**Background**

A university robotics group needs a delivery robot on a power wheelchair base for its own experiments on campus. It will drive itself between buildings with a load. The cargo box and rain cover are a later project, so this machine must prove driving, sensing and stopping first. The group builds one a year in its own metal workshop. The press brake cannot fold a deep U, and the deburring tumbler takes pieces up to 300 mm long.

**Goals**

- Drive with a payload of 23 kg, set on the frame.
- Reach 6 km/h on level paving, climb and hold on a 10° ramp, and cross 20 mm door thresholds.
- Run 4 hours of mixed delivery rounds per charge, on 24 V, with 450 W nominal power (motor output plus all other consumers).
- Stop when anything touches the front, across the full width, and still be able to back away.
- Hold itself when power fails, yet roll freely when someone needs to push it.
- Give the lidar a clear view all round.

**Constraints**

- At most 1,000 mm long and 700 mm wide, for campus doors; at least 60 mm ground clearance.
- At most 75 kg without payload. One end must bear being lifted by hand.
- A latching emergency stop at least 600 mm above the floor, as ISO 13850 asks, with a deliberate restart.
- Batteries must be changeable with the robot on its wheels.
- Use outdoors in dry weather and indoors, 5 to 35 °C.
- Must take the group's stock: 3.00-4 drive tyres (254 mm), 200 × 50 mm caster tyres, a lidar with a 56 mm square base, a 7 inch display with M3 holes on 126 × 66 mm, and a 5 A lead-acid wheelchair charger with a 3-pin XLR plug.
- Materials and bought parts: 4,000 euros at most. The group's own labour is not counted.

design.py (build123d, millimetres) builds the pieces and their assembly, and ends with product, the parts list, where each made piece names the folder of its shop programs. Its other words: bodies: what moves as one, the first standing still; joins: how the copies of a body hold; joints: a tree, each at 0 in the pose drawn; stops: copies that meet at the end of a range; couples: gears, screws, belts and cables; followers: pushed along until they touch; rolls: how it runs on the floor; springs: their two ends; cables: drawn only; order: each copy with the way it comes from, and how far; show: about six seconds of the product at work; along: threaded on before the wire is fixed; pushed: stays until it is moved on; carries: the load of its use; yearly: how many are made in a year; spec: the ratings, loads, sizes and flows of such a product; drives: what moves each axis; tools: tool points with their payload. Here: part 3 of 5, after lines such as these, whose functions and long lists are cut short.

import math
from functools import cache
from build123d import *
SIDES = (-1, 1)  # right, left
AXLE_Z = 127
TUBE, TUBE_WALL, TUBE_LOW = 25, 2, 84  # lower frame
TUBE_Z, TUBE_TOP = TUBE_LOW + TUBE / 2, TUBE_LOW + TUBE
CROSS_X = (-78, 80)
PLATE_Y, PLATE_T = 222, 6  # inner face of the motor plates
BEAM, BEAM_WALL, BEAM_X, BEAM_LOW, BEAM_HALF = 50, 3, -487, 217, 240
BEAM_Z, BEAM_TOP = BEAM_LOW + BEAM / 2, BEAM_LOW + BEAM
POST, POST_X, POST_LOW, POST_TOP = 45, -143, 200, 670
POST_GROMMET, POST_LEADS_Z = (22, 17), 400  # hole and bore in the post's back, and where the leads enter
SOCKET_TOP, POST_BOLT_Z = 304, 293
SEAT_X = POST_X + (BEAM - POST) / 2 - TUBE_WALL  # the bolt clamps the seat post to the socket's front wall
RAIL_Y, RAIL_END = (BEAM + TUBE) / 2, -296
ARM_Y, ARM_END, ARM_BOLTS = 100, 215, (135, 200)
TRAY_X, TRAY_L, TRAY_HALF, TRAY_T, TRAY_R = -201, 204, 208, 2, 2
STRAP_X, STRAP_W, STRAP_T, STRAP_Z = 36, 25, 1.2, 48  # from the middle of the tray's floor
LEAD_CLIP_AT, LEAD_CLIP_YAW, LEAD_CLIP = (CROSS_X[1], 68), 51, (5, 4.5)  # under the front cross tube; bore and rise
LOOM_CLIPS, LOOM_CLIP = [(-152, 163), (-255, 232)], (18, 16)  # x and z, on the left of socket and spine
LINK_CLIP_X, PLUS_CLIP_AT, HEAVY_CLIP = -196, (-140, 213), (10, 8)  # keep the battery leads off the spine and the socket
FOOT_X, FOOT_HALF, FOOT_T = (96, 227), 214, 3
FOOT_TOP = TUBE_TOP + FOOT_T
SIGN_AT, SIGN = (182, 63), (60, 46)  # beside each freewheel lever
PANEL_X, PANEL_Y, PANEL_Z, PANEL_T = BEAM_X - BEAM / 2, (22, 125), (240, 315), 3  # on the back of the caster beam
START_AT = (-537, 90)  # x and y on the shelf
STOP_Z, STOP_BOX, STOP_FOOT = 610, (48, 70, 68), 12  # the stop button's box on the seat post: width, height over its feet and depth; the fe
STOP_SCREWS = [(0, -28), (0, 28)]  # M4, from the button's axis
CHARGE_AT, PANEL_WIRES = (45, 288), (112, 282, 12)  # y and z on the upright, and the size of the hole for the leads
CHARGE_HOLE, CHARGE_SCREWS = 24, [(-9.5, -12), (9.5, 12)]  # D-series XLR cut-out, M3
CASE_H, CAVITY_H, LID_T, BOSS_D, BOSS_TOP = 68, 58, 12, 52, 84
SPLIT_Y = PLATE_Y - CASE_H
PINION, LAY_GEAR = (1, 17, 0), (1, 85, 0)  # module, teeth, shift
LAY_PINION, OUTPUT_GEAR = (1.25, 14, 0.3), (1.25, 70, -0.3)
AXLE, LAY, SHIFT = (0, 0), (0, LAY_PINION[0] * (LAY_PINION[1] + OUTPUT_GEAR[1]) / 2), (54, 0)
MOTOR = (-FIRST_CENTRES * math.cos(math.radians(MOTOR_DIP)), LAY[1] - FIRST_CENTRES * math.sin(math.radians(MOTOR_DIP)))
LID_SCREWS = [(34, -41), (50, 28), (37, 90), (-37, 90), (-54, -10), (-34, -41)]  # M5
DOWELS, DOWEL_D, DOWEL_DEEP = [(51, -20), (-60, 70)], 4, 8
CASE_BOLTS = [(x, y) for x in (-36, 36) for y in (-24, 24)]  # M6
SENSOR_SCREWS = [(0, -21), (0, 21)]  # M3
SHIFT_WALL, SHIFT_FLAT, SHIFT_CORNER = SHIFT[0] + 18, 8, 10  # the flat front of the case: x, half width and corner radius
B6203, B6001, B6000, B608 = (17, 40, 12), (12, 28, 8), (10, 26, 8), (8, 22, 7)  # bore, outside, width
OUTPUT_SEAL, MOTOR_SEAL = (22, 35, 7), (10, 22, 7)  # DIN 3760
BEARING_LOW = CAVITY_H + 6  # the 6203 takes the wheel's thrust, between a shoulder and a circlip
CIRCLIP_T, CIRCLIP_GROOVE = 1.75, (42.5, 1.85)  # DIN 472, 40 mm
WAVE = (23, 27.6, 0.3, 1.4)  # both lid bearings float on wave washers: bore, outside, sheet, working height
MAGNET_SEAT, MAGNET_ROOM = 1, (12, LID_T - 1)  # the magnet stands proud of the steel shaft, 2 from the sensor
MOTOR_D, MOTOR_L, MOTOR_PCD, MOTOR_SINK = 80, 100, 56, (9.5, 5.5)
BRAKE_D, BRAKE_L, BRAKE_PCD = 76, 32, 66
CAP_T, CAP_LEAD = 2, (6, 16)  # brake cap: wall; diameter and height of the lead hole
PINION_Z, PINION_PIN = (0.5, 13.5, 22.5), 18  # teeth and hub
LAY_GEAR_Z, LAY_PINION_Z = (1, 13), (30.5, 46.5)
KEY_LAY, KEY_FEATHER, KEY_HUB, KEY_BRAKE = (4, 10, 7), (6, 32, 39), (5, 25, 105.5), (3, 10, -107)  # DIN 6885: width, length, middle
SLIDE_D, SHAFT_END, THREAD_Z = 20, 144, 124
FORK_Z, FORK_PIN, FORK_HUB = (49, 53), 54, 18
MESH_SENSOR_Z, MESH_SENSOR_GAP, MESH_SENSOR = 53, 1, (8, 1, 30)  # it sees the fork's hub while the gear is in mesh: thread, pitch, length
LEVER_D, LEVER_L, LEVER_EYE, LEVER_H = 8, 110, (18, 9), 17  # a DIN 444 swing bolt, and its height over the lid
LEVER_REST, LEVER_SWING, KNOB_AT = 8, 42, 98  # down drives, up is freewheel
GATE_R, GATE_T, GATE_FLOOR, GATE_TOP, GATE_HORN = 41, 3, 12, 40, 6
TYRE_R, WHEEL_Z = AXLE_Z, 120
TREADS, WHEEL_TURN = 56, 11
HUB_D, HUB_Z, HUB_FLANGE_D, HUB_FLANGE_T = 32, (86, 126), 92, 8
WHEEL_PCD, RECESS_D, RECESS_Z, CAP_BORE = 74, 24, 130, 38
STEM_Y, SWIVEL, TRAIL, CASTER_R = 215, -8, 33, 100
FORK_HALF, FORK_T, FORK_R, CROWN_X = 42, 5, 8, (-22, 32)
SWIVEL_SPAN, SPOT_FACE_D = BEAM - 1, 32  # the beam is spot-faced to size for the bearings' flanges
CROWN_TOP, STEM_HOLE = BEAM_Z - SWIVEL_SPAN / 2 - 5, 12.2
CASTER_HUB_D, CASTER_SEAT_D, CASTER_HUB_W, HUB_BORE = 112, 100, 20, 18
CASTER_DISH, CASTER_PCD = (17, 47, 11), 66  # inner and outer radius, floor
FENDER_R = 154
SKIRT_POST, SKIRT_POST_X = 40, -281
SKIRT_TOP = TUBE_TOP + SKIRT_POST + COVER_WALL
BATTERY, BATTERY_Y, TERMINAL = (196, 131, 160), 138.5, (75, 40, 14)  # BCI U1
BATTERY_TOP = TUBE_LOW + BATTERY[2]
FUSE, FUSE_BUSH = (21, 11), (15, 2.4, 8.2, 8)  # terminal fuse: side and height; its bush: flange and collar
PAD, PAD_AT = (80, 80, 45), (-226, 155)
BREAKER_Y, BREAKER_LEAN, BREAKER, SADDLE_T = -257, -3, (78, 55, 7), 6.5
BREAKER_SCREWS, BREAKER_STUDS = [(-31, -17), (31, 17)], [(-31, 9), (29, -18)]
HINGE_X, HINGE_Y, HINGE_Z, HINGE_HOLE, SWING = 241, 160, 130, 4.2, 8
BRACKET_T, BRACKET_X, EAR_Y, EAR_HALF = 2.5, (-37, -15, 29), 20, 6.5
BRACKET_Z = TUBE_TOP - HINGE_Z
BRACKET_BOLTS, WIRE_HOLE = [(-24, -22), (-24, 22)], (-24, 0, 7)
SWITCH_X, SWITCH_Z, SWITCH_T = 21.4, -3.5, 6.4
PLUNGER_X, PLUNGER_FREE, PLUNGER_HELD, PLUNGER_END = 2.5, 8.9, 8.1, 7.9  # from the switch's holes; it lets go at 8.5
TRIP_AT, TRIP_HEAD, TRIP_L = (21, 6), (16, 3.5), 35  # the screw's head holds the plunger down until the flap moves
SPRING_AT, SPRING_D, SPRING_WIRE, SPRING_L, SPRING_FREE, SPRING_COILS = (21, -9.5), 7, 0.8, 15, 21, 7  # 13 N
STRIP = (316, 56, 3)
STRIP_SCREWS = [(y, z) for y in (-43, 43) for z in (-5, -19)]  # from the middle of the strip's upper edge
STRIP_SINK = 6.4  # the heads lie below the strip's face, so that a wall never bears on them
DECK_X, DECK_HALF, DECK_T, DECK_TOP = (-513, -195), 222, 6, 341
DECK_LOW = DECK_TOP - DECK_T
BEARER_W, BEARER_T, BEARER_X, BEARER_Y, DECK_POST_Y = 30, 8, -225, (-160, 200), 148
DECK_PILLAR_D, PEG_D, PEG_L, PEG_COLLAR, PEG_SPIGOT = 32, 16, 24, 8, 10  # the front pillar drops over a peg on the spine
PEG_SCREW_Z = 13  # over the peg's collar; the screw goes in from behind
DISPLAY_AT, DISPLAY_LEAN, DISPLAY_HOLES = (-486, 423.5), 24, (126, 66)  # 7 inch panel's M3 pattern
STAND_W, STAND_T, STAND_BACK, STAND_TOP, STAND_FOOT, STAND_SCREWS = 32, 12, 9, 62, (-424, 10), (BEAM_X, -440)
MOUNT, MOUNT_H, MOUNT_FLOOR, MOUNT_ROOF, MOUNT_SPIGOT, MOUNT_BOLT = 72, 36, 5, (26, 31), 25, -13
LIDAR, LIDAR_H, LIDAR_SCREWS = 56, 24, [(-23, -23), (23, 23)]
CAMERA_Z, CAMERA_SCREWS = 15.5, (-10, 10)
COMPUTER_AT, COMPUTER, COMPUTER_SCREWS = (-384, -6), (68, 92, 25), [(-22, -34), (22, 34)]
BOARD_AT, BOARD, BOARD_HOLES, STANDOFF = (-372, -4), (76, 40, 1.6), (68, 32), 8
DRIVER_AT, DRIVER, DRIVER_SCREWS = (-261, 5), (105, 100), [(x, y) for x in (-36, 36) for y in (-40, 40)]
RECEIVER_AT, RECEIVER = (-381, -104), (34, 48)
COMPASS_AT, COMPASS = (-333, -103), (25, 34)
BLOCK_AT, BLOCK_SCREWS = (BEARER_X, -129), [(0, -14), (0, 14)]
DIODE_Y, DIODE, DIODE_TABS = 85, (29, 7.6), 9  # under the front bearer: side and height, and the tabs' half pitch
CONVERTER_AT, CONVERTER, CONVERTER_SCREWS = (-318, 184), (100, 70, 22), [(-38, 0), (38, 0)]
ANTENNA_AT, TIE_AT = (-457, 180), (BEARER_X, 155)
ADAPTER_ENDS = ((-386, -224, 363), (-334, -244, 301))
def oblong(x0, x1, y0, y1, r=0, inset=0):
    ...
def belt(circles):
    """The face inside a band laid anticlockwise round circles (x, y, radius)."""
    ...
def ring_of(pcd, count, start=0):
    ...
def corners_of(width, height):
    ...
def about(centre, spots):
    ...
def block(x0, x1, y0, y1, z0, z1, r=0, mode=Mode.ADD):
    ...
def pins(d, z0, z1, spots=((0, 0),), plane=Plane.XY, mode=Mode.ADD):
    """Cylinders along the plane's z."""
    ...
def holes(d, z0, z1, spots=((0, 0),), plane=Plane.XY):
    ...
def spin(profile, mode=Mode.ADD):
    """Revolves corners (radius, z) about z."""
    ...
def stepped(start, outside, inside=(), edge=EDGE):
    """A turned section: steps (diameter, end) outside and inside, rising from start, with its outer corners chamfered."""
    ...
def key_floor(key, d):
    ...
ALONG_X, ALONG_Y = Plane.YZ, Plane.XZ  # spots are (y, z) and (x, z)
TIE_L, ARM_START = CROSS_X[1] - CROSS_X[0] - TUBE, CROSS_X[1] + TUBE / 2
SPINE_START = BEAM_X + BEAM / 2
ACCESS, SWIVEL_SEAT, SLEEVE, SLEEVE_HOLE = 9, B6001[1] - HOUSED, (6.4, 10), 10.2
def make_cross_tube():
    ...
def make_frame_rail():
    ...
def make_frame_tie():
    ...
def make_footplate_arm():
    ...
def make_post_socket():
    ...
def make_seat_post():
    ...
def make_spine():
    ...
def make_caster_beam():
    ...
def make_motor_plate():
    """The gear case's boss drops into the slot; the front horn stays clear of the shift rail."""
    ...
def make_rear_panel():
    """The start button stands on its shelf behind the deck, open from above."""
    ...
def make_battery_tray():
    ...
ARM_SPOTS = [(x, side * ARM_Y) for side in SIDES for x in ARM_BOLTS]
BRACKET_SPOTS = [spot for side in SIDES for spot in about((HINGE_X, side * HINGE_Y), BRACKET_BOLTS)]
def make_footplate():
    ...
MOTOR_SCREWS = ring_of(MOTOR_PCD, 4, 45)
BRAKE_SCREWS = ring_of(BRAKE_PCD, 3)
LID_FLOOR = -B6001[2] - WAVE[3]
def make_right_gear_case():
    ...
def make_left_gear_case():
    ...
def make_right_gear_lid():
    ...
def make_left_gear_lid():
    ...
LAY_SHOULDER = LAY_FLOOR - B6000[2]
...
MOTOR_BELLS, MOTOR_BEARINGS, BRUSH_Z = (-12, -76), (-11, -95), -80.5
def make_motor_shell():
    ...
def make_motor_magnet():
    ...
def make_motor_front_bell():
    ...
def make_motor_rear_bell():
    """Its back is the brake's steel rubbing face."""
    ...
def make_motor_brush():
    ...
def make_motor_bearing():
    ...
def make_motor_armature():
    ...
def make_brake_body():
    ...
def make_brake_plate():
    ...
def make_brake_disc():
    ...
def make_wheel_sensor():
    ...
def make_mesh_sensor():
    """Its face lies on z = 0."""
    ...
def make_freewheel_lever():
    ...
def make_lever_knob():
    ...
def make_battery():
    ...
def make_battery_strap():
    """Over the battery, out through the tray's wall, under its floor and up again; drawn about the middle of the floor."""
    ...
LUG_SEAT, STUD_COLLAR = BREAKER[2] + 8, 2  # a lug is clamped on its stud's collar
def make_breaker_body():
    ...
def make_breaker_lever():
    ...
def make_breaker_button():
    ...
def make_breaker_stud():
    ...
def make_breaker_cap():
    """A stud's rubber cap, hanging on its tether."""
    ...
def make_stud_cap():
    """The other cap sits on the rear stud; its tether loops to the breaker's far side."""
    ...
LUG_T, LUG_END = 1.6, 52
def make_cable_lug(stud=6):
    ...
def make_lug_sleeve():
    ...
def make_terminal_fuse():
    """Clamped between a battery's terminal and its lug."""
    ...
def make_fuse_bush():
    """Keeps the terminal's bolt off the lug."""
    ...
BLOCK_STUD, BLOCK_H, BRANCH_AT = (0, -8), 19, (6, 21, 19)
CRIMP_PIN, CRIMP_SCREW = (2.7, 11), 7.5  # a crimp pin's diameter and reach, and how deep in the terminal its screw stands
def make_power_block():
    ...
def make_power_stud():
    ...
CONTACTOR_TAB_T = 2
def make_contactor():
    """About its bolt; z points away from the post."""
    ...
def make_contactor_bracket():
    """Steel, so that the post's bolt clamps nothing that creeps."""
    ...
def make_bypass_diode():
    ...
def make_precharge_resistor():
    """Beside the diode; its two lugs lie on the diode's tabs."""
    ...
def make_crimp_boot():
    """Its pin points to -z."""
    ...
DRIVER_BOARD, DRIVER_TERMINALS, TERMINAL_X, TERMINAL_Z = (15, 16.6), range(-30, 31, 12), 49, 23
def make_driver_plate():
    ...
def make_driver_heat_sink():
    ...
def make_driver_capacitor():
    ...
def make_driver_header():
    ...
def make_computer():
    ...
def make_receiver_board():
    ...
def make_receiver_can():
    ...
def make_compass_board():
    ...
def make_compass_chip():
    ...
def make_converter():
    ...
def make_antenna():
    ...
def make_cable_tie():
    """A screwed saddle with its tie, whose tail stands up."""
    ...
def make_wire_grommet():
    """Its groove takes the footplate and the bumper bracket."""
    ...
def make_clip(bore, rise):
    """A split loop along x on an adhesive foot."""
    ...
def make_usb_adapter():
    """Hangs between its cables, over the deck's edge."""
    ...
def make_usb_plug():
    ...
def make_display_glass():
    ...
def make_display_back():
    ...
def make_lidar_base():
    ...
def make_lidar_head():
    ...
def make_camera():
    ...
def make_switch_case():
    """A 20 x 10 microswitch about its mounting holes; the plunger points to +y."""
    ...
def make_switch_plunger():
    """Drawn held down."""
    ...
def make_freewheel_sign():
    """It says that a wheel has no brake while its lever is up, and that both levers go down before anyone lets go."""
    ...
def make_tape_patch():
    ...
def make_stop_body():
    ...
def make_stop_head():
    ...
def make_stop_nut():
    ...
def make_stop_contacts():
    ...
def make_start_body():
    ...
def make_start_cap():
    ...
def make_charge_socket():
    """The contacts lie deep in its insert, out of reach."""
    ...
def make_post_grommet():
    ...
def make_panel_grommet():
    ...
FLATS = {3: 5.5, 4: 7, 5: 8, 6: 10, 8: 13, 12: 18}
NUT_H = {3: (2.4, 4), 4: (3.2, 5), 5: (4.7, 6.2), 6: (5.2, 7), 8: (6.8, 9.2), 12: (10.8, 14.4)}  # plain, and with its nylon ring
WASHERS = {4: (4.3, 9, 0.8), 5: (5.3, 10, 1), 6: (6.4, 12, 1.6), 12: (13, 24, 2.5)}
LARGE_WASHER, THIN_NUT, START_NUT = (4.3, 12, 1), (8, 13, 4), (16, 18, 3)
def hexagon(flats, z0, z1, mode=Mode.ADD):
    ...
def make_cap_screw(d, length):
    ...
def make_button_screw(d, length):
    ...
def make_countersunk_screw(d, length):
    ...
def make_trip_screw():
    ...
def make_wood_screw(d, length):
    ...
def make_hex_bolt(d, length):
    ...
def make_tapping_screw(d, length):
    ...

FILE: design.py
@cache
def make_nut(d, locking=True):
    plain, tall = NUT_H[d]
    with BuildPart() as nut:
        hexagon(FLATS[d], 0, plain)
        if locking:
            spin([(0, plain), (0.47 * FLATS[d], plain), (0.4 * FLATS[d], tall), (0, tall)])
        holes(d, 0, tall)
    return nut.part


@cache
def make_weld_nut():
    flats, height, pilot = WELD_NUT
    with BuildPart() as nut:
        hexagon(flats, 0, height)
        pins(pilot - 0.1, -0.7, 0)
        holes(4, -0.7, height)
    return nut.part


@cache
def make_thin_nut(d, flats, height):
    with BuildPart() as nut:
        hexagon(flats, 0, height)
        holes(d, 0, height)
    return nut.part


@cache
def make_wave_washer():
    bore, outside, sheet, height = WAVE
    rise = (height - sheet) / 2

    def crest(d):
        return Edge.make_spline([(x, y, rise + rise * math.cos(3 * math.atan2(y, x))) for x, y in ring_of(d, 36)], periodic=True)

    with BuildPart() as washer:
        extrude(Face.make_surface_from_curves(crest(bore), crest(outside)), sheet, dir=(0, 0, 1))
    return washer.part


@cache
def make_circlip():
    """Sprung into its groove; the gap lies at -y."""
    outer, width, lug, gap = CIRCLIP_GROOVE[0] / 2, 3.9, 5.8, 7
    with BuildPart() as ring:
        with BuildSketch():
            Circle(outer)
            with Locations((0, -0.2 * width)):
                Circle(outer - 0.8 * width, mode=Mode.SUBTRACT)
            with Locations((0, -outer + lug)):
                Rectangle(gap + 11, lug, align=(Align.CENTER, Align.MAX))
            Circle(outer, mode=Mode.INTERSECT)
            Rectangle(gap, 2 * outer, align=(Align.CENTER, Align.MAX), mode=Mode.SUBTRACT)
            with Locations(*[(side * 6, 4 - outer) for side in SIDES]):
                Circle(1.25, mode=Mode.SUBTRACT)  # for the pliers
        extrude(amount=CIRCLIP_T)
    return ring.part


@cache
def make_ring(bore, outside, width):
    with BuildPart() as ring:
        revolve(Plane.XZ * oblong(bore / 2, outside / 2, 0, width), Axis.Z)
    return ring.part


@cache
def make_plain_pin(d, length):
    return plain_turned(stepped(0, [(d, length)], edge=0.3))


@cache
def make_spring_pin(length):
    with BuildPart() as pin:
        spin(stepped(-length / 2, [(3, length / 2)], [(1.8, length / 2)], 0.2))
        block(-0.18, 0.18, -2, 0, -length, length, mode=Mode.SUBTRACT)
    return pin.part


@cache
def make_key(key):
    width, length, _ = key
    with BuildPart() as piece:
        extrude(belt([(way * (length - width) / 2, 0, width / 2) for way in SIDES]), width, dir=(0, 0, 1))
    return piece.part


def race_d(bearing):
    return bearing[0] + 0.32 * (bearing[1] - bearing[0])


def ball_track(bearing, play):
    return Plane.XZ * oblong(race_d(bearing) / 2 - 0.6 + play, race_d(bearing) / 2 + 0.1, bearing[2] / 3 + play, 2 * bearing[2] / 3 - play)


@cache
def make_inner_ring(bearing, proud=0):
    with BuildPart() as ring:
        spin(stepped(0, [(race_d(bearing), bearing[2] + proud)], [(bearing[0], bearing[2] + proud)], 0.3))
        revolve(ball_track(bearing, 0), Axis.Z, mode=Mode.SUBTRACT)
    return ring.part


@cache
def make_outer_ring(bearing, flange=None):
    """With its balls and seals, which lie 0.3 below the faces."""
    bore, outside, width = bearing
    ring = outside - 0.3 * (outside - bore)
    steps = [(outside, width - flange[1]), (flange[0], width)] if flange else [(outside, width)]
    with BuildPart() as outer:
        spin(stepped(0, steps, [(ring, 0.3), (race_d(bearing) + 0.1, width - 0.3), (ring, width)], 0.3))
        revolve(ball_track(bearing, 0.04), Axis.Z)
    return outer.part


@cache
def make_shaft_seal(seal):
    """The air side lies on z = 0."""
    r, h, w = seal[0] / 2, (seal[1] - seal[0]) / 2, seal[2]
    case = [(0.93, 0), (1, 0.1), (1, 0.9), (0.93, 1), (0.76, 1), (0.72, 0.28)]
    lip = [(0.3, 0.28), (0.36, 0.8), (0.3, 0.95), (0.23, 0.95), (0, 0.72), (0.205, 0.28), (0.22, 0)]
    return plain_turned([(r + a * h, b * w) for a, b in case] + [(r + a * w, b * w) for a, b in lip])


@cache
def make_standoff(d, length, stud=0):
    with BuildPart() as standoff:
        hexagon(FLATS[d], 0, length)
        holes(d, 2 if stud else 0, length)
        if stud:
            pins(d, -stud, 0)
    return standoff.part


@cache
def make_insert():
    with BuildPart() as insert:
        pins(5, -6, 0)
        holes(4, -6, 0)
    return insert.part


# Places
UP, DOWN, FORE, AFT = (0, 0, 1), (0, 0, -1), (1, 0, 0), (-1, 0, 0)
FLIP, LYING = Rot(180, 0, 0), Rot(0, 90, 0)


def facing(point, way):
    return Plane(point, z_dir=way).location


def at_spots(spots, z, turn=Location()):
    return [Pos(x, y, z) * turn for x, y in spots]


def lengthwise(x, y, z):
    """A tube that runs forward, its holes upright."""
    return Plane((x, y, z), x_dir=UP, z_dir=FORE).location


def crosswise(x, half, z):
    return Plane((x, -half, z), x_dir=UP, z_dir=(0, 1, 0)).location


def gearbox(side, spot=AXLE, z=0, turn=0):
    """A place in a gearmotor; z points to the wheel."""
    return Pos(spot[0], side * (SPLIT_Y + z), AXLE_Z + spot[1]) * Rot(0, 0, 90 + 90 * side) * Rot(90, 0, 0) * Rot(0, 0, turn)


def meshed(side, spot, turn, gear, mate_spot, mate):
    """How far the mate is turned when its teeth stand in the gear's gaps."""
    line = math.degrees(math.atan2(mate_spot[1] - spot[1], -side * (mate_spot[0] - spot[0])))
    return line + 180 - (turn - line) * gear[1] / mate[1] + 180 / mate[1]


def wheel(side, z=0):
    return gearbox(side, AXLE, z, WHEEL_TURN)


def lay_turn(side):
    return meshed(side, AXLE, WHEEL_TURN, OUTPUT_GEAR, LAY, LAY_PINION)


def layshaft(side, z=0):
    return gearbox(side, LAY, z, lay_turn(side))


def rotor(side, z=-LID_T):
    return gearbox(side, MOTOR, z, meshed(side, LAY, lay_turn(side), LAY_GEAR, MOTOR, PINION))


def forward(side, spot, z=0):
    """A place in a gearmotor whose x points forward."""
    return gearbox(side, spot, z, 90 + 90 * side)


def motor(side, z=0):
    return forward(side, MOTOR, z - LID_T)


def brake(side):
    return motor(side, -MOTOR_L) * FLIP


def on_rail(side, height, angle):
    """Over the lid, on the shift rail's axis; x points forward and up by the angle, z away from the lid."""
    return Plane((SHIFT[0], side * (SPLIT_Y - LID_T - height), AXLE_Z), x_dir=Vector(FORE).rotate(Axis.Y, -angle), z_dir=(0, -side, 0)).location


def lever(side):
    return on_rail(side, LEVER_H, LEVER_REST)


def mesh_sensor(side, x=SHIFT[0] + FORK_HUB / 2 + MESH_SENSOR_GAP):
    return facing((x, side * (SPLIT_Y + MESH_SENSOR_Z), AXLE_Z), FORE)


def keyed(key, d):
    return Pos(key_floor(key, d), 0, key[2]) * LYING


def swivel(side, z=0):
    return Pos(BEAM_X, side * STEM_Y, z) * Rot(0, 0, SWIVEL)


def caster(side, way=1, z=0):
    """On a caster's axle; z points to the right (way 1) or the left."""
    return swivel(side) * Pos(-TRAIL, 0, CASTER_R) * Rot(90 * way, 0, 0) * Pos(0, 0, z)


def hinge(side):
    return Pos(HINGE_X, side * HINGE_Y, HINGE_Z)


def each(place):
    return [place(side) for side in SIDES]


def each_of(place, items):
    return [place(side, item) for side in SIDES for item in items]


def on_deck(spot, z=0):
    return Pos(*spot, DECK_TOP + z)


def on_panel(spot):
    return Plane((PANEL_X - PANEL_T, *spot), x_dir=(0, 1, 0), z_dir=AFT).location


def on_shelf(spot):
    return Pos(*spot, PANEL_Z[1]) * Rot(0, 0, 90)


ON_BREAKER = Pos(0, BREAKER_Y, AXLE_Z) * Rot(0, BREAKER_LEAN, 0) * Pos(0, 0, FENDER_R + SADDLE_T)
ON_MOUNT = Pos(SEAT_X, 0, POST_TOP)
ON_STOP = Plane((SEAT_X - POST / 2 - STOP_BOX[2], 0, STOP_Z), x_dir=(0, 1, 0), z_dir=AFT).location
ON_SWITCH = Plane((SWITCH_X, SWITCH_T / 2, SWITCH_Z), x_dir=FORE, z_dir=(0, -1, 0)).location
ON_CONTACTOR = Plane((POST_X + BEAM / 2, 0, POST_BOLT_Z), x_dir=(0, 1, 0), z_dir=FORE).location
ON_DIODE = Pos(BEARER_X, DIODE_Y, DECK_LOW - BEARER_T) * FLIP
ON_ADAPTER = Plane(ADAPTER_ENDS[0], x_dir=Vector(0, 1, 0).cross(Vector(ADAPTER_ENDS[1]) - Vector(ADAPTER_ENDS[0])), z_dir=Vector(ADAPTER_ENDS[1]) - Vector(ADAPTER_ENDS[0])).location
STUDS = [ON_BREAKER * Pos(*spot, LUG_SEAT) * Rot(0, 0, turn) for spot, turn in zip(BREAKER_STUDS, (178, -12))] + [on_deck(about(BLOCK_AT, [BLOCK_STUD])[0], BLOCK_H) * Rot(0, 0, -92)]
TERMINALS = [Pos(TRAY_X + way * TERMINAL[0], side * (BATTERY_Y - TERMINAL[1]), BATTERY_TOP + TERMINAL[2]) * Rot(0, 0, -side * turn) for side in SIDES for way, turn in ((1, 130), (-1, 30))]  # the front lugs point aft of the post, where their leads have room to bend
RETURN_LUG = TERMINALS[2] * Pos(0, 0, LUG_T) * Rot(0, 0, -60)  # the driver's return, stacked on the minus terminal
FUSES = [TERMINALS[0], TERMINALS[3]]  # each battery's plus
FUSE_LUGS, MINUS_LUGS = [fuse * Pos(0, 0, FUSE[1]) for fuse in FUSES], [*TERMINALS[1:3], RETURN_LUG]
BOOTS = [on_deck(DRIVER_AT) * facing((TERMINAL_X, y, TERMINAL_Z), FORE) for y in DRIVER_TERMINALS] + [on_deck(BLOCK_AT) * facing(BRANCH_AT, (0, 1, 0))]
LOOM_WAY = Vector(LOOM_CLIPS[1][0] - LOOM_CLIPS[0][0], 0, LOOM_CLIPS[1][1] - LOOM_CLIPS[0][1]).normalized()
BOARD_Z = COMPUTER[2] + STANDOFF
ON_BOARD = on_deck(BOARD_AT, BOARD_Z) * Rot(0, 0, 90)
SWIVEL_BEARINGS = each_of(lambda s, up: swivel(s, BEAM_Z + up * STEM_SPACER_L / 2) * Rot(90 - 90 * up, 0, 0), SIDES)
CASTER_BEARINGS = each_of(lambda s, way: caster(s, way, CASTER_HUB_W - B608[2]), SIDES)
LID_BEARINGS = each_of(lambda s, spot: gearbox(s, spot, -B6001[2]), (AXLE, LAY))
STEM_TOP = BEAM_Z + SWIVEL_SPAN / 2 + SWIVEL_FLANGE[1] + SWIVEL_PROUD
TRIP_Z, PILLAR_Z = SWITCH_Z + PLUNGER_HELD, BEAM_TOP + PEG_COLLAR
SCREW_SUNK = (COUNTERSINK - 13.44) / 2

PLACES = {
    "Cross tube": [crosswise(x, PLATE_Y, TUBE_Z) for x in CROSS_X],
    "Frame rail": each(lambda s: lengthwise(RAIL_END, s * RAIL_Y, TUBE_Z)),
    "Frame tie": each(lambda s: lengthwise(CROSS_X[0] + TUBE / 2, s * RAIL_Y, TUBE_Z)),
    "Footplate arm": each(lambda s: lengthwise(ARM_START, s * ARM_Y, TUBE_Z)),
    "Motor plate": each(lambda s: Pos(0, s * (PLATE_Y + PLATE_T / 2) + PLATE_T / 2, AXLE_Z) * Rot(90, 0, 0)),
    "Battery tray": [Pos(TRAY_X, 0, TUBE_LOW)],
    "Post socket": [Pos(POST_X, 0, TUBE_LOW)],
    "Spine": [lengthwise(SPINE_START, 0, BEAM_Z)],
    "Caster beam": [crosswise(BEAM_X, BEAM_HALF, BEAM_Z)],
    "Rear panel": [Pos()],
    "Deck peg": [Pos(*DECK_POSTS[2], BEAM_TOP)],
    "Footplate": [Pos(0, 0, TUBE_TOP)],
    "Footplate bolt": at_spots(ARM_SPOTS, FOOT_TOP),
    "Arm sleeve": at_spots(ARM_SPOTS, TUBE_LOW),
    "Footplate nut": at_spots(ARM_SPOTS, TUBE_LOW, FLIP),
    "Lead clip": each(lambda s: Pos(LEAD_CLIP_AT[0], s * LEAD_CLIP_AT[1], TUBE_LOW) * Rot(0, 0, s * LEAD_CLIP_YAW) * FLIP),
    "Loom clip": [Plane((x, BEAM / 2, z), x_dir=LOOM_WAY, z_dir=(0, 1, 0)).location for x, z in LOOM_CLIPS],
    "Heavy clip": [Pos(LINK_CLIP_X, 0, BEAM_TOP) * Rot(0, 0, 90), Plane((PLUS_CLIP_AT[0], -BEAM / 2, PLUS_CLIP_AT[1]), x_dir=FORE, z_dir=(0, -1, 0)).location],
    "Tape patch": [Pos(FOOT_X[1] - 14, 5, FOOT_TOP)],
    "Freewheel sign": each(lambda s: Pos(SIGN_AT[0], s * SIGN_AT[1], FOOT_TOP)),
    "Right gear case": [gearbox(-1)],
    "Left gear case": [gearbox(1)],
    "Right gear lid": [gearbox(-1)],
    "Left gear lid": [gearbox(1)],
    "Lid screw": each_of(lambda s, spot: gearbox(s, spot, -LID_T - GATE_T * (spot in GATE_SCREWS)) * FLIP, LID_SCREWS),
    "Lid dowel": each_of(lambda s, spot: gearbox(s, spot, DOWEL_DEEP - 16), DOWELS),
    "Case bolt": each_of(lambda s, spot: gearbox(s, spot, CASE_H + PLATE_T), CASE_BOLTS),
    "Output bearing outer": each(lambda s: wheel(s, BEARING_LOW)),
    "Output bearing inner": each(lambda s: wheel(s, BEARING_LOW)),
    "Circlip": each(lambda s: gearbox(s, AXLE, BEARING_LOW - CIRCLIP_T)),
    "Lay bearing outer": each(lambda s: layshaft(s, LAY_SHOULDER)),
    "Lay bearing inner": each(lambda s: layshaft(s, LAY_SHOULDER)),
    "Lid bearing outer": LID_BEARINGS,
    "Lid bearing inner": LID_BEARINGS,
    "Wave washer": each_of(lambda s, spot: gearbox(s, spot, LID_FLOOR), (AXLE, LAY)),
    "Output seal": each(lambda s: wheel(s, BOSS_TOP) * FLIP),
    "Motor seal": each(lambda s: gearbox(s, MOTOR, -MOTOR_SEAL[2] - 1)),
    "Output shaft": each(wheel),
    "Output gear": each(wheel),
    "Feather key": each(lambda s: wheel(s) * keyed(KEY_FEATHER, SLIDE_D)),
    "Shaft magnet": each(lambda s: wheel(s, MAGNET_SEAT - B6001[2] - MAGNET[1])),
    "Layshaft": each(layshaft),
    "Lay gear": each(layshaft),
    "Lay key": each(lambda s: layshaft(s) * keyed(KEY_LAY, B6001[0])),
    "Lay shim": each(layshaft),
    "Motor pinion": each(lambda s: rotor(s, 0)),
    "Pinion pin": each(lambda s: rotor(s, PINION_PIN) * LYING),
    "Motor shell": each(motor),
    "Motor magnet": each_of(lambda s, turn: motor(s) * Rot(0, 0, turn), (0, 180)),
    "Motor front bell": each(motor),
    "Motor rear bell": each(motor),
    "Motor brush": each_of(lambda s, turn: motor(s) * Rot(0, 0, turn), (0, 180)),
    "Motor bearing": each_of(motor, MOTOR_BEARINGS),
    "Motor armature": each(rotor),
    "Motor screw": each_of(lambda s, spot: gearbox(s, spot, -MOTOR_SINK[1]), about(MOTOR, MOTOR_SCREWS)),
    "Brake body": each(brake),
    "Brake plate": each(brake),
    "Brake disc": each(lambda s: rotor(s, -LID_T - MOTOR_L) * FLIP),
    "Brake key": each(lambda s: rotor(s) * keyed(KEY_BRAKE, 10)),
    "Brake cap": each(brake),
    "Brake screw": each_of(lambda s, spot: brake(s) * Pos(*spot, BRAKE_L + CAP_T), BRAKE_SCREWS),
    "Wheel sensor": each(lambda s: gearbox(s, AXLE, -LID_T) * FLIP),
    "Sensor screw": each_of(lambda s, spot: gearbox(s, spot, -LID_T - 3) * FLIP, SENSOR_SCREWS),
    "Shift rail": each(lambda s: forward(s, SHIFT)),
    "Shift fork": each(lambda s: forward(s, SHIFT)),
    "Fork pin": each(lambda s: forward(s, SHIFT, FORK_PIN) * Rot(90, 0, 0)),
    "Shift spring": each(lambda s: gearbox(s, SHIFT)),
    "Right lever gate": [on_rail(-1, 0, GATE_TURN)],
    "Left lever gate": [on_rail(1, 0, GATE_TURN)],
    "Freewheel lever": each(lever),
    "Knob nut": each(lambda s: lever(s) * facing((KNOB_AT, 0, 0), AFT)),
    "Lever knob": each(lambda s: lever(s) * facing((KNOB_AT, 0, 0), FORE)),
    "Lever washer": each(lambda s: gearbox(s, SHIFT, JOURNAL_Z[0]) * FLIP),
    "Lever screw": each(lambda s: gearbox(s, SHIFT, JOURNAL_Z[0] - LARGE_WASHER[2]) * FLIP),
    "Mesh sensor": each(mesh_sensor),
    "Sensor nut": each(lambda s: mesh_sensor(s, SHIFT_WALL)),
    "Seal sleeve": each(wheel),
    "Hub key": each(lambda s: wheel(s) * keyed(KEY_HUB, B6203[0])),
    "Wheel hub": each(wheel),
    "Hub washer": each(lambda s: wheel(s, HUB_Z[1])),
    "Hub nut": each(lambda s: wheel(s, HUB_Z[1] + WASHERS[12][2])),
    "Inner rim": each(wheel),
    "Drive tyre": each(lambda s: wheel(s, WHEEL_Z)),
    "Outer rim": each(wheel),
    "Wheel bolt": each_of(lambda s, spot: wheel(s, RECESS_Z) * Pos(*spot), WHEEL_BOLTS),
    "Hub cap": each(wheel),
    "Swivel bearing outer": SWIVEL_BEARINGS,
    "Swivel bearing inner": SWIVEL_BEARINGS,
    "Stem spacer": each(lambda s: swivel(s, BEAM_Z - STEM_SPACER_L / 2)),
    "Stem washer": each_of(swivel, (CROWN_TOP, STEM_TOP)),
    "Stem bolt": each(lambda s: swivel(s, CROWN_LOW) * FLIP),
    "Stem nut": each(lambda s: swivel(s, STEM_TOP + WASHERS[12][2])),
    "Fork crown": each(swivel),
    "Fork leg": [swivel(s) * Pos(0, y) * Rot(90, 0, 0) for s in SIDES for y in (-LEG_IN, FORK_HALF)],
    "Caster hub": each_of(caster, SIDES),
    "Caster tyre": each(caster),
    "Caster bearing outer": CASTER_BEARINGS,
    "Caster bearing inner": CASTER_BEARINGS,
    "Hub spacer": each(lambda s: caster(s, 1, B608[2] - CASTER_HUB_W)),
    "Axle spacer": each_of(lambda s, way: caster(s, way, CASTER_HUB_W), SIDES),
    "Caster hub screw": each_of(lambda s, spot: caster(s, 1, CASTER_DISH[2]) * Pos(*spot), CASTER_BOLTS),
    "Caster hub nut": each_of(lambda s, spot: caster(s, 1, -CASTER_DISH[2]) * Pos(*spot) * FLIP, CASTER_BOLTS),
    "Axle bolt": each(lambda s: caster(s, 1, FORK_HALF)),
    "Axle nut": each(lambda s: caster(s, -1, FORK_HALF)),
    "Bumper bracket": each(hinge),
    "Bracket bolt": at_spots(BRACKET_SPOTS, FOOT_TOP),
    "Bracket nut": at_spots(BRACKET_SPOTS, TUBE_TOP - BRACKET_T, FLIP),
    "Wire grommet": each(lambda s: hinge(s) * Pos(*WIRE_HOLE[:2], BRACKET_Z)),
    "Trip screw": each(lambda s: hinge(s) * Pos(*TRIP_AT, TRIP_Z)),
    "Weld nut": each(lambda s: hinge(s) * Pos(*TRIP_AT, BRACKET_Z - BRACKET_T) * FLIP),
    "Trip nut": each(lambda s: hinge(s) * Pos(*TRIP_AT, BRACKET_Z - BRACKET_T - WELD_NUT[1]) * FLIP),
    "Spring screw": each(lambda s: hinge(s) * Pos(*SPRING_AT, BRACKET_Z)),
    "Bumper spring": each(lambda s: hinge(s) * Pos(*SPRING_AT, BRACKET_Z)),
    "Bumper holder": each(hinge),
    "Hinge bolt": each(lambda s: hinge(s) * facing((0, -EAR_Y - BRACKET_T, 0), (0, -1, 0))),
    "Hinge nut": each(lambda s: hinge(s) * facing((0, EAR_Y + BRACKET_T, 0), (0, 1, 0))),
    "Bumper strip": each(lambda s: hinge(s) * STRIP_PLANE.location),
    "Strip screw": each_of(lambda s, spot: hinge(s) * STRIP_PLANE.location * Pos(*spot, STRIP[2] - STRIP_SINK / 2 + 3), STRIP_SCREWS),
    "Switch case": each(lambda s: hinge(s) * ON_SWITCH),
    "Switch plunger": each(lambda s: hinge(s) * ON_SWITCH),
    "Switch screw": each_of(lambda s, spot: hinge(s) * facing((spot[0], SWITCH_T / 2, spot[1]), (0, 1, 0)), SWITCH_SCREWS),
    "Battery": each(lambda s: Pos(TRAY_X, s * BATTERY_Y, TUBE_LOW) * Rot(0, 0, 90 + 90 * s)),
    "Battery strap": each(lambda s: Pos(TRAY_X + STRAP_X, 0, TUBE_LOW) * Rot(0, 0, 90 - 90 * s)),
    "Skirt post": at_spots(SKIRT_SCREWS, TUBE_TOP),
    "Skirt post screw": at_spots(SKIRT_SCREWS, TUBE_TOP - TUBE_WALL, FLIP),
    "Skirt washer": at_spots(SKIRT_SCREWS, SKIRT_TOP),
    "Skirt screw": at_spots(SKIRT_SCREWS, SKIRT_TOP + WASHERS[4][2]),
    "Drive cover": [Pos()],
    "Right battery cover": [Pos()],
    "Left battery cover": [Pos()],
    "Cover pad": each(lambda s: Pos(PAD_AT[0], s * PAD_AT[1], BATTERY_TOP)),
    "Hook pad": each(gearbox),
    "Loop pad": each(gearbox),
    "Breaker saddle": [ON_BREAKER],
    "Breaker body": [ON_BREAKER],
    "Breaker lever": [ON_BREAKER],
    "Breaker button": [ON_BREAKER],

    "Breaker cap": [ON_BREAKER],
    "Stud cap": [ON_BREAKER],
    "Breaker stud": STUDS[:2],
    "Breaker screw": [ON_BREAKER * Pos(*spot, BREAKER[2]) for spot in BREAKER_SCREWS],
    "Cable lug": [*STUDS, *MINUS_LUGS],
    "Lug sleeve": [*STUDS, *MINUS_LUGS],
    "Terminal bolt": [lug * Pos(0, 0, LUG_T) for lug in MINUS_LUGS[::2]],
    "Terminal fuse": FUSES,
    "Fuse lug": FUSE_LUGS,
    "Fuse lug sleeve": FUSE_LUGS,
    "Fuse bush": [lug * Pos(0, 0, LUG_T) for lug in FUSE_LUGS],
    "Fuse bolt": [lug * Pos(0, 0, LUG_T + FUSE_BUSH[1]) for lug in FUSE_LUGS],
    "Lug nut": [stud * Pos(0, 0, LUG_T) for stud in STUDS],
    "Seat post": [Pos(SEAT_X, 0, POST_LOW)],
    "Contactor": [ON_CONTACTOR],
    "Contactor bracket": [ON_CONTACTOR],
    "Post bolt": [ON_CONTACTOR * Pos(0, 0, CONTACTOR_TAB_T)],
    "Post sleeve": [ON_CONTACTOR * Pos(0, 0, -BEAM)],
    "Post nut": [ON_CONTACTOR * Pos(0, 0, -BEAM) * FLIP],
    "Lidar mount": [ON_MOUNT],
    "Mount bolt": [ON_MOUNT * facing((POST / 2, 0, MOUNT_BOLT), FORE)],
    "Mount nut": [ON_MOUNT * facing((-POST / 2, 0, MOUNT_BOLT), AFT)],
    "Lidar base": [ON_MOUNT * Pos(0, 0, MOUNT_ROOF[1])],
    "Lidar head": [ON_MOUNT * Pos(0, 0, MOUNT_ROOF[1])],
    "Lidar screw": [ON_MOUNT * at for at in at_spots(LIDAR_SCREWS, MOUNT_ROOF[0], FLIP)],
    "Camera": [ON_MOUNT * ALONG_X.location * Pos(0, CAMERA_Z, MOUNT / 2 - 3)],
    "Camera screw": [ON_MOUNT * ALONG_X.location * Pos(y, CAMERA_Z, MOUNT / 2) for y in CAMERA_SCREWS],
    "Post grommet": [facing((SEAT_X - POST / 2, 0, z), AFT) for z in (POST_LEADS_Z, STOP_Z)],
    "Stop box": [ON_STOP],
    "Stop insert": [ON_STOP * Pos(*spot, -STOP_BOX[2]) * FLIP for spot in STOP_SCREWS],
    "Stop box screw": [ON_STOP * Pos(*spot, -STOP_BOX[2] - TUBE_WALL) * FLIP for spot in STOP_SCREWS],
    "Stop body": [ON_STOP],
    "Stop head": [ON_STOP],
    "Stop nut": [ON_STOP],
    "Stop contacts": [ON_STOP],
    "Start body": [on_shelf(START_AT)],
    "Start cap": [on_shelf(START_AT)],
    "Start nut": [on_shelf(START_AT) * Pos(0, 0, -PANEL_T) * FLIP],
    "Charge socket": [on_panel(CHARGE_AT)],
    "Charge screw": [on_panel(CHARGE_AT) * Pos(*spot, 2) for spot in CHARGE_SCREWS],
    "Panel grommet": [on_panel(PANEL_WIRES[:2])],
    "Deck": [Pos(0, 0, DECK_LOW)],
    "Front bearer": [Pos(BEARER_X, 0, DECK_LOW)],
    "Rear bearer": [Pos(BEAM_X, 0, DECK_LOW)],
    "Deck post": at_spots(DECK_POSTS[:2], BEAM_TOP),
    "Deck pillar": [Pos(*DECK_POSTS[2], PILLAR_Z)],
    "Peg screw": [facing((BEARER_X - DECK_PILLAR_D / 2 + SCREW_SUNK, 0, PILLAR_Z + PEG_SCREW_Z), AFT)],
    "Deck post screw": at_spots(DECK_POSTS, DECK_LOW - SCREW_SUNK),
    "Beam sleeve": at_spots(DECK_POSTS[:2], BEAM_LOW),
    "Deck bolt": at_spots(DECK_POSTS[:2], BEAM_LOW, FLIP),
    "Bypass diode": [ON_DIODE],
    "Precharge resistor": [ON_DIODE],
    "Diode washer": [ON_DIODE * Pos(0, 0, DIODE[1])],
    "Diode screw": [ON_DIODE * Pos(0, 0, DIODE[1] + WASHERS[5][2])],
    "Bearer screw": at_spots(BEARER_SPOTS, DECK_LOW - BEARER_T, FLIP),
    "Deck screw": at_spots([spot for spot in M4_SPOTS if spot not in BEARER_SPOTS], DECK_LOW, FLIP),
    "Display bracket": [Pos(0, y) for y in STAND_Y],
    "Bracket insert": at_spots([(x, y) for y in STAND_Y for x in STAND_SCREWS], DECK_TOP, FLIP),
    "Display glass": [DISPLAY_PLANE.location],
    "Display back": [DISPLAY_PLANE.location],
    "Display screw": [DISPLAY_PLANE.location * at for at in at_spots(corners_of(*DISPLAY_HOLES), STAND_BACK + STAND_T)],
    "Driver plate": [on_deck(DRIVER_AT)],
    "Driver heat sink": [on_deck(DRIVER_AT)],
    "Driver capacitor": [on_deck(DRIVER_AT) * Pos(23, y, DRIVER_BOARD[1]) for y in (-39, 10, 24, 38)],
    "Driver header": [on_deck(DRIVER_AT)],
    "Computer": [on_deck(COMPUTER_AT)],
    "Board standoff": [on_deck(spot, COMPUTER[2]) for spot in BOARD_POSTS],
    "Interface board": [ON_BOARD],
    "Board screw": [on_deck(spot, BOARD_Z + BOARD[2]) for spot in BOARD_POSTS] + [on_deck(spot, STANDOFF + 1.6) for spot in SENSOR_POSTS],
    "Sensor standoff": [on_deck(spot) for spot in SENSOR_POSTS],
    "Standoff screw": at_spots(SENSOR_POSTS, DECK_LOW, FLIP),
    "Receiver board": [on_deck(RECEIVER_AT, STANDOFF)],
    "Receiver can": [on_deck(RECEIVER_AT, STANDOFF)],
    "Compass board": [on_deck(COMPASS_AT, STANDOFF)],
    "Compass chip": [on_deck(COMPASS_AT, STANDOFF)],
    "Power block": [on_deck(BLOCK_AT)],
    "Power stud": STUDS[2:],
    "Crimp boot": BOOTS,
    "Terminal screw": [Pos((boot * Pos(0, 0, -CRIMP_SCREW)).position) * Pos(0, 0, CRIMP_PIN[0] / 2 + 5) for boot in BOOTS],
    "Converter": [on_deck(CONVERTER_AT)],
    "Antenna": [on_deck(ANTENNA_AT)],
    "Cable tie": [on_deck(TIE_AT)],
    "USB adapter": [ON_ADAPTER],
    "USB plug": [ON_ADAPTER],
}


def copies(name, piece):
    return [place * piece for place in PLACES[name]]


if __name__ == "__main__":
    assembly = Compound(children=[
        *copies("Cross tube", make_cross_tube()),  # Cross tube
        *copies("Frame rail", make_frame_rail()),  # Frame rail
        *copies("Frame tie", make_frame_tie()),  # Frame tie
        *copies("Footplate arm", make_footplate_arm()),  # Footplate arm
        *copies("Motor plate", make_motor_plate()),  # Motor plate
        *copies("Battery tray", make_battery_tray()),  # Battery tray
        *copies("Post socket", make_post_socket()),  # Post socket
        *copies("Spine", make_spine()),  # Spine
        *copies("Caster beam", make_caster_beam()),  # Caster beam
        *copies("Rear panel", make_rear_panel()),  # Rear panel
        *copies("Deck peg", make_deck_peg()),  # Deck peg
        *copies("Footplate", make_footplate()),  # Footplate
        *copies("Footplate bolt", make_button_screw(6, 35)),  # Footplate bolt
        *copies("Arm sleeve", make_ring(*SLEEVE, TUBE - TUBE_WALL)),  # Arm sleeve
        *copies("Footplate nut", make_nut(6)),  # Footplate nut
        *copies("Lead clip", make_clip(*LEAD_CLIP)),  # Lead clip
        *copies("Loom clip", make_clip(*LOOM_CLIP)),  # Loom clip
        *copies("Heavy clip", make_clip(*HEAVY_CLIP)),  # Heavy clip
        *copies("Tape patch", make_tape_patch()),  # Tape patch
        *copies("Freewheel sign", make_freewheel_sign()),  # Freewheel sign
        *copies("Right gear case", make_right_gear_case()),  # Right gear case
        *copies("Left gear case", make_left_gear_case()),  # Left gear case
        *copies("Right gear lid", make_right_gear_lid()),  # Right gear lid
        *copies("Left gear lid", make_left_gear_lid()),  # Left gear lid
        *copies("Lid screw", make_cap_screw(5, 25)),  # Lid screw
        *copies("Lid dowel", make_plain_pin(DOWEL_D, 16)),  # Lid dowel
        *copies("Case bolt", make_hex_bolt(6, 16)),  # Case bolt
        *copies("Output bearing outer", make_outer_ring(B6203)),  # Output bearing outer
        *copies("Output bearing inner", make_inner_ring(B6203)),  # Output bearing inner
        *copies("Circlip", make_circlip()),  # Circlip
        *copies("Lay bearing outer", make_outer_ring(B6000)),  # Lay bearing outer
        *copies("Lay bearing inner", make_inner_ring(B6000)),  # Lay bearing inner
        *copies("Lid bearing outer", make_outer_ring(B6001)),  # Lid bearing outer
        *copies("Lid bearing inner", make_inner_ring(B6001)),  # Lid bearing inner
        *copies("Wave washer", make_wave_washer()),  # Wave washer
        *copies("Output seal", make_shaft_seal(OUTPUT_SEAL)),  # Output seal
        *copies("Motor seal", make_shaft_seal(MOTOR_SEAL)),  # Motor seal
        *copies("Output shaft", make_output_shaft()),  # Output shaft
        *copies("Output gear", make_output_gear()),  # Output gear
        *copies("Feather key", make_key(KEY_FEATHER)),  # Feather key
        *copies("Shaft magnet", make_plain_pin(*MAGNET)),  # Shaft magnet
        *copies("Layshaft", make_layshaft()),  # Layshaft
        *copies("Lay gear", make_lay_gear()),  # Lay gear
        *copies("Lay key", make_key(KEY_LAY)),  # Lay key
        *copies("Lay shim", make_ring(12.1, 17, LAY_GEAR_Z[0])),  # Lay shim
        *copies("Motor pinion", make_motor_pinion()),  # Motor pinion
        *copies("Pinion pin", make_spring_pin(12)),  # Pinion pin
        *copies("Motor shell", make_motor_shell()),  # Motor shell
        *copies("Motor magnet", make_motor_magnet()),  # Motor magnet
        *copies("Motor front bell", make_motor_front_bell()),  # Motor front bell
        *copies("Motor rear bell", make_motor_rear_bell()),  # Motor rear bell
        *copies("Motor brush", make_motor_brush()),  # Motor brush
        *copies("Motor bearing", make_motor_bearing()),  # Motor bearing
        *copies("Motor armature", make_motor_armature()),  # Motor armature
        *copies("Motor screw", make_cap_screw(5, 16)),  # Motor screw
        *copies("Brake body", make_brake_body()),  # Brake body
        *copies("Brake plate", make_brake_plate()),  # Brake plate
        *copies("Brake disc", make_brake_disc()),  # Brake disc
        *copies("Brake key", make_key(KEY_BRAKE)),  # Brake key
        *copies("Brake cap", make_brake_cap()),  # Brake cap
        *copies("Brake screw", make_button_screw(4, 40)),  # Brake screw
        *copies("Wheel sensor", make_wheel_sensor()),  # Wheel sensor
        *copies("Sensor screw", make_cap_screw(3, 10)),  # Sensor screw
        *copies("Shift rail", make_shift_rail()),  # Shift rail
        *copies("Shift fork", make_shift_fork()),  # Shift fork
        *copies("Fork pin", make_spring_pin(16)),  # Fork pin
        *copies("Shift spring", make_shift_spring()),  # Shift spring
        *copies("Right lever gate", make_right_lever_gate()),  # Right lever gate
        *copies("Left lever gate", make_left_lever_gate()),  # Left lever gate
        *copies("Freewheel lever", make_freewheel_lever()),  # Freewheel lever
        *copies("Knob nut", make_thin_nut(*THIN_NUT)),  # Knob nut
        *copies("Lever knob", make_lever_knob()),  # Lever knob
        *copies("Lever washer", make_ring(*LARGE_WASHER)),  # Lever washer
        *copies("Lever screw", make_cap_screw(4, 10)),  # Lever screw
        *copies("Mesh sensor", make_mesh_sensor()),  # Mesh sensor
        *copies("Sensor nut", make_thin_nut(*THIN_NUT)),  # Sensor nut
        *copies("Seal sleeve", make_seal_sleeve()),  # Seal sleeve
        *copies("Hub key", make_key(KEY_HUB)),  # Hub key
        *copies("Wheel hub", make_wheel_hub()),  # Wheel hub
        *copies("Hub washer", make_ring(*WASHERS[12])),  # Hub washer
        *copies("Hub nut", make_nut(12)),  # Hub nut
        *copies("Inner rim", make_inner_rim()),  # Inner rim
        *copies("Drive tyre", make_drive_tyre()),  # Drive tyre
        *copies("Outer rim", make_outer_rim()),  # Outer rim
        *copies("Wheel bolt", make_cap_screw(8, 25)),  # Wheel bolt
        *copies("Hub cap", make_hub_cap()),  # Hub cap
        *copies("Swivel bearing outer", make_outer_ring(B6001, SWIVEL_FLANGE)),  # Swivel bearing outer
        *copies("Swivel bearing inner", make_inner_ring(B6001, SWIVEL_PROUD)),  # Swivel bearing inner
        *copies("Stem spacer", make_stem_spacer()),  # Stem spacer
        *copies("Stem washer", make_ring(*WASHERS[12])),  # Stem washer
        *copies("Stem bolt", make_button_screw(12, 80)),  # Stem bolt
        *copies("Stem nut", make_nut(12)),  # Stem nut
        *copies("Fork crown", make_fork_crown()),  # Fork crown
        *copies("Fork leg", make_fork_leg()),  # Fork leg
        *copies("Caster hub", make_caster_hub()),  # Caster hub
        *copies("Caster tyre", make_caster_tyre()),  # Caster tyre
        *copies("Caster bearing outer", make_outer_ring(B608)),  # Caster bearing outer
        *copies("Caster bearing inner", make_inner_ring(B608)),  # Caster bearing inner
        *copies("Hub spacer", make_hub_spacer()),  # Hub spacer
        *copies("Axle spacer", make_axle_spacer()),  # Axle spacer
        *copies("Caster hub screw", make_cap_screw(5, 30)),  # Caster hub screw
        *copies("Caster hub nut", make_nut(5)),  # Caster hub nut
        *copies("Axle bolt", make_hex_bolt(8, 100)),  # Axle bolt
        *copies("Axle nut", make_nut(8)),  # Axle nut
        *copies("Bumper bracket", make_bumper_bracket()),  # Bumper bracket
        *copies("Bracket bolt", make_hex_bolt(5, 12)),  # Bracket bolt
        *copies("Bracket nut", make_nut(5)),  # Bracket nut
        *copies("Wire grommet", make_wire_grommet()),  # Wire grommet
        *copies("Trip screw", make_trip_screw()),  # Trip screw
        *copies("Weld nut", make_weld_nut()),  # Weld nut
        *copies("Trip nut", make_nut(4, False)),  # Trip nut
        *copies("Spring screw", make_cap_screw(3, 4)),  # Spring screw
        *copies("Bumper spring", make_bumper_spring()),  # Bumper spring
        *copies("Bumper holder", make_bumper_holder()),  # Bumper holder
        *copies("Hinge bolt", make_cap_screw(4, 55)),  # Hinge bolt
        *copies("Hinge nut", make_nut(4)),  # Hinge nut
        *copies("Bumper strip", make_bumper_strip()),  # Bumper strip
        *copies("Strip screw", make_wood_screw(3, 12)),  # Strip screw
        *copies("Switch case", make_switch_case()),  # Switch case
        *copies("Switch plunger", make_switch_plunger()),  # Switch plunger
        *copies("Switch screw", make_tapping_screw(2.2, 13)),  # Switch screw
        *copies("Battery", make_battery()),  # Battery
        *copies("Battery strap", make_battery_strap()),  # Battery strap
        *copies("Skirt post", make_standoff(4, SKIRT_POST)),  # Skirt post
        *copies("Skirt post screw", make_button_screw(4, 10)),  # Skirt post screw
        *copies("Skirt washer", make_ring(*WASHERS[4])),  # Skirt washer
        *copies("Skirt screw", make_button_screw(4, 10)),  # Skirt screw
        *copies("Drive cover", make_drive_cover()),  # Drive cover
        *copies("Right battery cover", make_right_battery_cover()),  # Right battery cover
        *copies("Left battery cover", make_left_battery_cover()),  # Left battery cover
        *copies("Cover pad", make_cover_pad()),  # Cover pad
        *copies("Hook pad", make_hook_pad()),  # Hook pad
        *copies("Loop pad", make_loop_pad()),  # Loop pad
        *copies("Breaker saddle", make_breaker_saddle()),  # Breaker saddle
        *copies("Breaker body", make_breaker_body()),  # Breaker body
        *copies("Breaker lever", make_breaker_lever()),  # Breaker lever
        *copies("Breaker button", make_breaker_button()),  # Breaker button
        *copies("Breaker cap", make_breaker_cap()),  # Breaker cap
        *copies("Stud cap", make_stud_cap()),  # Stud cap
        *copies("Breaker stud", make_breaker_stud()),  # Breaker stud
        *copies("Breaker screw", make_tapping_screw(3.5, 16)),  # Breaker screw
        *copies("Cable lug", make_cable_lug()),  # Cable lug
        *copies("Lug sleeve", make_lug_sleeve()),  # Lug sleeve
        *copies("Terminal bolt", make_hex_bolt(6, 10)),  # Terminal bolt
        *copies("Terminal fuse", make_terminal_fuse()),  # Terminal fuse
        *copies("Fuse lug", make_cable_lug(8)),  # Fuse lug
        *copies("Fuse lug sleeve", make_lug_sleeve()),  # Fuse lug sleeve
        *copies("Fuse bush", make_fuse_bush()),  # Fuse bush
        *copies("Fuse bolt", make_hex_bolt(6, 25)),  # Fuse bolt
        *copies("Lug nut", make_nut(6)),  # Lug nut
        *copies("Seat post", make_seat_post()),  # Seat post
        *copies("Contactor", make_contactor()),  # Contactor
        *copies("Contactor bracket", make_contactor_bracket()),  # Contactor bracket
        *copies("Post bolt", make_hex_bolt(6, 60)),  # Post bolt
        *copies("Post sleeve", make_ring(*SLEEVE, BEAM - 2 * TUBE_WALL)),  # Post sleeve
        *copies("Post nut", make_nut(6)),  # Post nut
        *copies("Lidar mount", make_lidar_mount()),  # Lidar mount
        *copies("Mount bolt", make_button_screw(5, 55)),  # Mount bolt
        *copies("Mount nut", make_nut(5)),  # Mount nut
        *copies("Lidar base", make_lidar_base()),  # Lidar base
        *copies("Lidar head", make_lidar_head()),  # Lidar head
        *copies("Lidar screw", make_cap_screw(3, 10)),  # Lidar screw
        *copies("Camera", make_camera()),  # Camera
        *copies("Camera screw", make_button_screw(3, 8)),  # Camera screw
        *copies("Post grommet", make_post_grommet()),  # Post grommet
        *copies("Stop box", make_stop_box()),  # Stop box
        *copies("Stop insert", make_insert()),  # Stop insert
        *copies("Stop box screw", make_button_screw(4, 10)),  # Stop box screw
        *copies("Stop body", make_stop_body()),  # Stop body
        *copies("Stop head", make_stop_head()),  # Stop head
        *copies("Stop nut", make_stop_nut()),  # Stop nut
        *copies("Stop contacts", make_stop_contacts()),  # Stop contacts
        *copies("Start body", make_start_body()),  # Start body
        *copies("Start cap", make_start_cap()),  # Start cap
        *copies("Start nut", make_thin_nut(*START_NUT)),  # Start nut
        *copies("Charge socket", make_charge_socket()),  # Charge socket
        *copies("Charge screw", make_button_screw(3, 8)),  # Charge screw
        *copies("Panel grommet", make_panel_grommet()),  # Panel grommet
        *copies("Deck", make_deck()),  # Deck
        *copies("Front bearer", make_front_bearer()),  # Front bearer
        *copies("Rear bearer", make_rear_bearer()),  # Rear bearer
        *copies("Deck post", make_deck_post()),  # Deck post
        *copies("Deck pillar", make_deck_pillar()),  # Deck pillar
        *copies("Peg screw", make_countersunk_screw(6, 20)),  # Peg screw
        *copies("Deck post screw", make_countersunk_screw(6, 20)),  # Deck post screw
        *copies("Beam sleeve", make_ring(*SLEEVE, BEAM - BEAM_WALL)),  # Beam sleeve
        *copies("Deck bolt", make_hex_bolt(6, 65)),  # Deck bolt
        *copies("Bypass diode", make_bypass_diode()),  # Bypass diode
        *copies("Precharge resistor", make_precharge_resistor()),  # Precharge resistor
        *copies("Diode washer", make_ring(*WASHERS[5])),  # Diode washer
        *copies("Diode screw", make_cap_screw(5, 16)),  # Diode screw
        *copies("Bearer screw", make_button_screw(4, 20)),  # Bearer screw
        *copies("Deck screw", make_button_screw(4, 12)),  # Deck screw
        *copies("Display bracket", make_display_bracket()),  # Display bracket
        *copies("Bracket insert", make_insert()),  # Bracket insert
        *copies("Display glass", make_display_glass()),  # Display glass
        *copies("Display back", make_display_back()),  # Display back
        *copies("Display screw", make_cap_screw(3, 16)),  # Display screw
        *copies("Driver plate", make_driver_plate()),  # Driver plate
        *copies("Driver heat sink", make_driver_heat_sink()),  # Driver heat sink
        *copies("Driver capacitor", make_driver_capacitor()),  # Driver capacitor
        *copies("Driver header", make_driver_header()),  # Driver header
        *copies("Computer", make_computer()),  # Computer
        *copies("Board standoff", make_standoff(3, STANDOFF, 6)),  # Board standoff
        *copies("Interface board", make_interface_board()),  # Interface board
        *copies("Board screw", make_button_screw(3, 5)),  # Board screw
        *copies("Sensor standoff", make_standoff(3, STANDOFF)),  # Sensor standoff
        *copies("Standoff screw", make_button_screw(3, 10)),  # Standoff screw
        *copies("Receiver board", make_receiver_board()),  # Receiver board
        *copies("Receiver can", make_receiver_can()),  # Receiver can
        *copies("Compass board", make_compass_board()),  # Compass board
        *copies("Compass chip", make_compass_chip()),  # Compass chip
        *copies("Power block", make_power_block()),  # Power block
        *copies("Power stud", make_power_stud()),  # Power stud
        *copies("Crimp boot", make_crimp_boot()),  # Crimp boot
        *copies("Terminal screw", make_button_screw(3, 5)),  # Terminal screw
        *copies("Converter", make_converter()),  # Converter
        *copies("Antenna", make_antenna()),  # Antenna
        *copies("Cable tie", make_cable_tie()),  # Cable tie
        *copies("USB adapter", make_usb_adapter()),  # USB adapter
        *copies("USB plug", make_usb_plug()),  # USB plug
    ])


# Product
SIDE_NAMES = {-1: "right", 1: "left"}
MOTOR_UNIT = "permanent-magnet DC motor 24 V 200 W, 3800 rpm, 11 A, 80 x 100, double shaft"
BRAKE_UNIT = "spring-applied brake 2 N m, 24 V, bore 10, 76 x 32"
MESH_UNIT = "inductive proximity switch M8 x 1 x 30, PNP, normally open, range 3 mm, 24 V 0.2 W, with its nut"
BREAKER_UNIT = "surface-mount circuit breaker 60 A 48 V DC, manual reset, M6 studs"
LUG_UNIT = "crimp cable lug M6, 6 to 16 mm2, with heat-shrink sleeve"
FUSE_LUG_UNIT = "crimp cable lug M8, 16 mm2, with heat-shrink sleeve"
FUSE_UNIT = "battery terminal fuse 80 A 58 V DC, cube, with its insulating bush"
CONTACTOR_UNIT = "power relay 70 A, coil 24 V 2 W, with a steel mounting bracket"
BLOCK_UNIT = "stud junction block M6, 100 A, with a 7.5 A branch fuse"
DRIVER_UNIT = "dual motor driver 24 V, 2 x 25 A, 50 A peak, on its heat sink"
RECEIVER_UNIT = "satellite position receiver module 3.3 V 0.2 W, USB"
COMPASS_UNIT = "inertial sensor and compass module 3.3 V 0.05 W, I2C"
DISPLAY_UNIT = "7 inch USB touch display 5 V 2.5 W"
LIDAR_UNIT = "scanning lidar 5 V 2.5 W, 360 degrees, with its own brushless motor"
SWITCH_UNIT = "snap-action changeover switch with pin plunger, 5 A 250 V, 20 x 10"
STOP_UNIT = "latching mushroom stop button for a 22 mm hole, 1 NC, 3 A 240 V"
START_UNIT = "momentary push button for a 16 mm hole, flush, 1 NO, 3 A"
ADAPTER_UNIT = "in-line USB hub 5 V 0.3 W, 2 ports"
SWIVEL_UNIT = "flanged ball bearing F6001-2RS, 12 x 28 x 8, extended inner ring"
GRIP_UNIT = "self-adhesive hook-and-loop fastener on 2 mm foam tape, 25 x 40"


def made(material, finish, *names, **more):
    return {name: {"folder": name.lower().replace(" ", "_"), "material": material, "finish": finish, **more} for name in names}


def standard(kind, *names, **more):
    return {name: {"bought": kind, **more} for name in names}
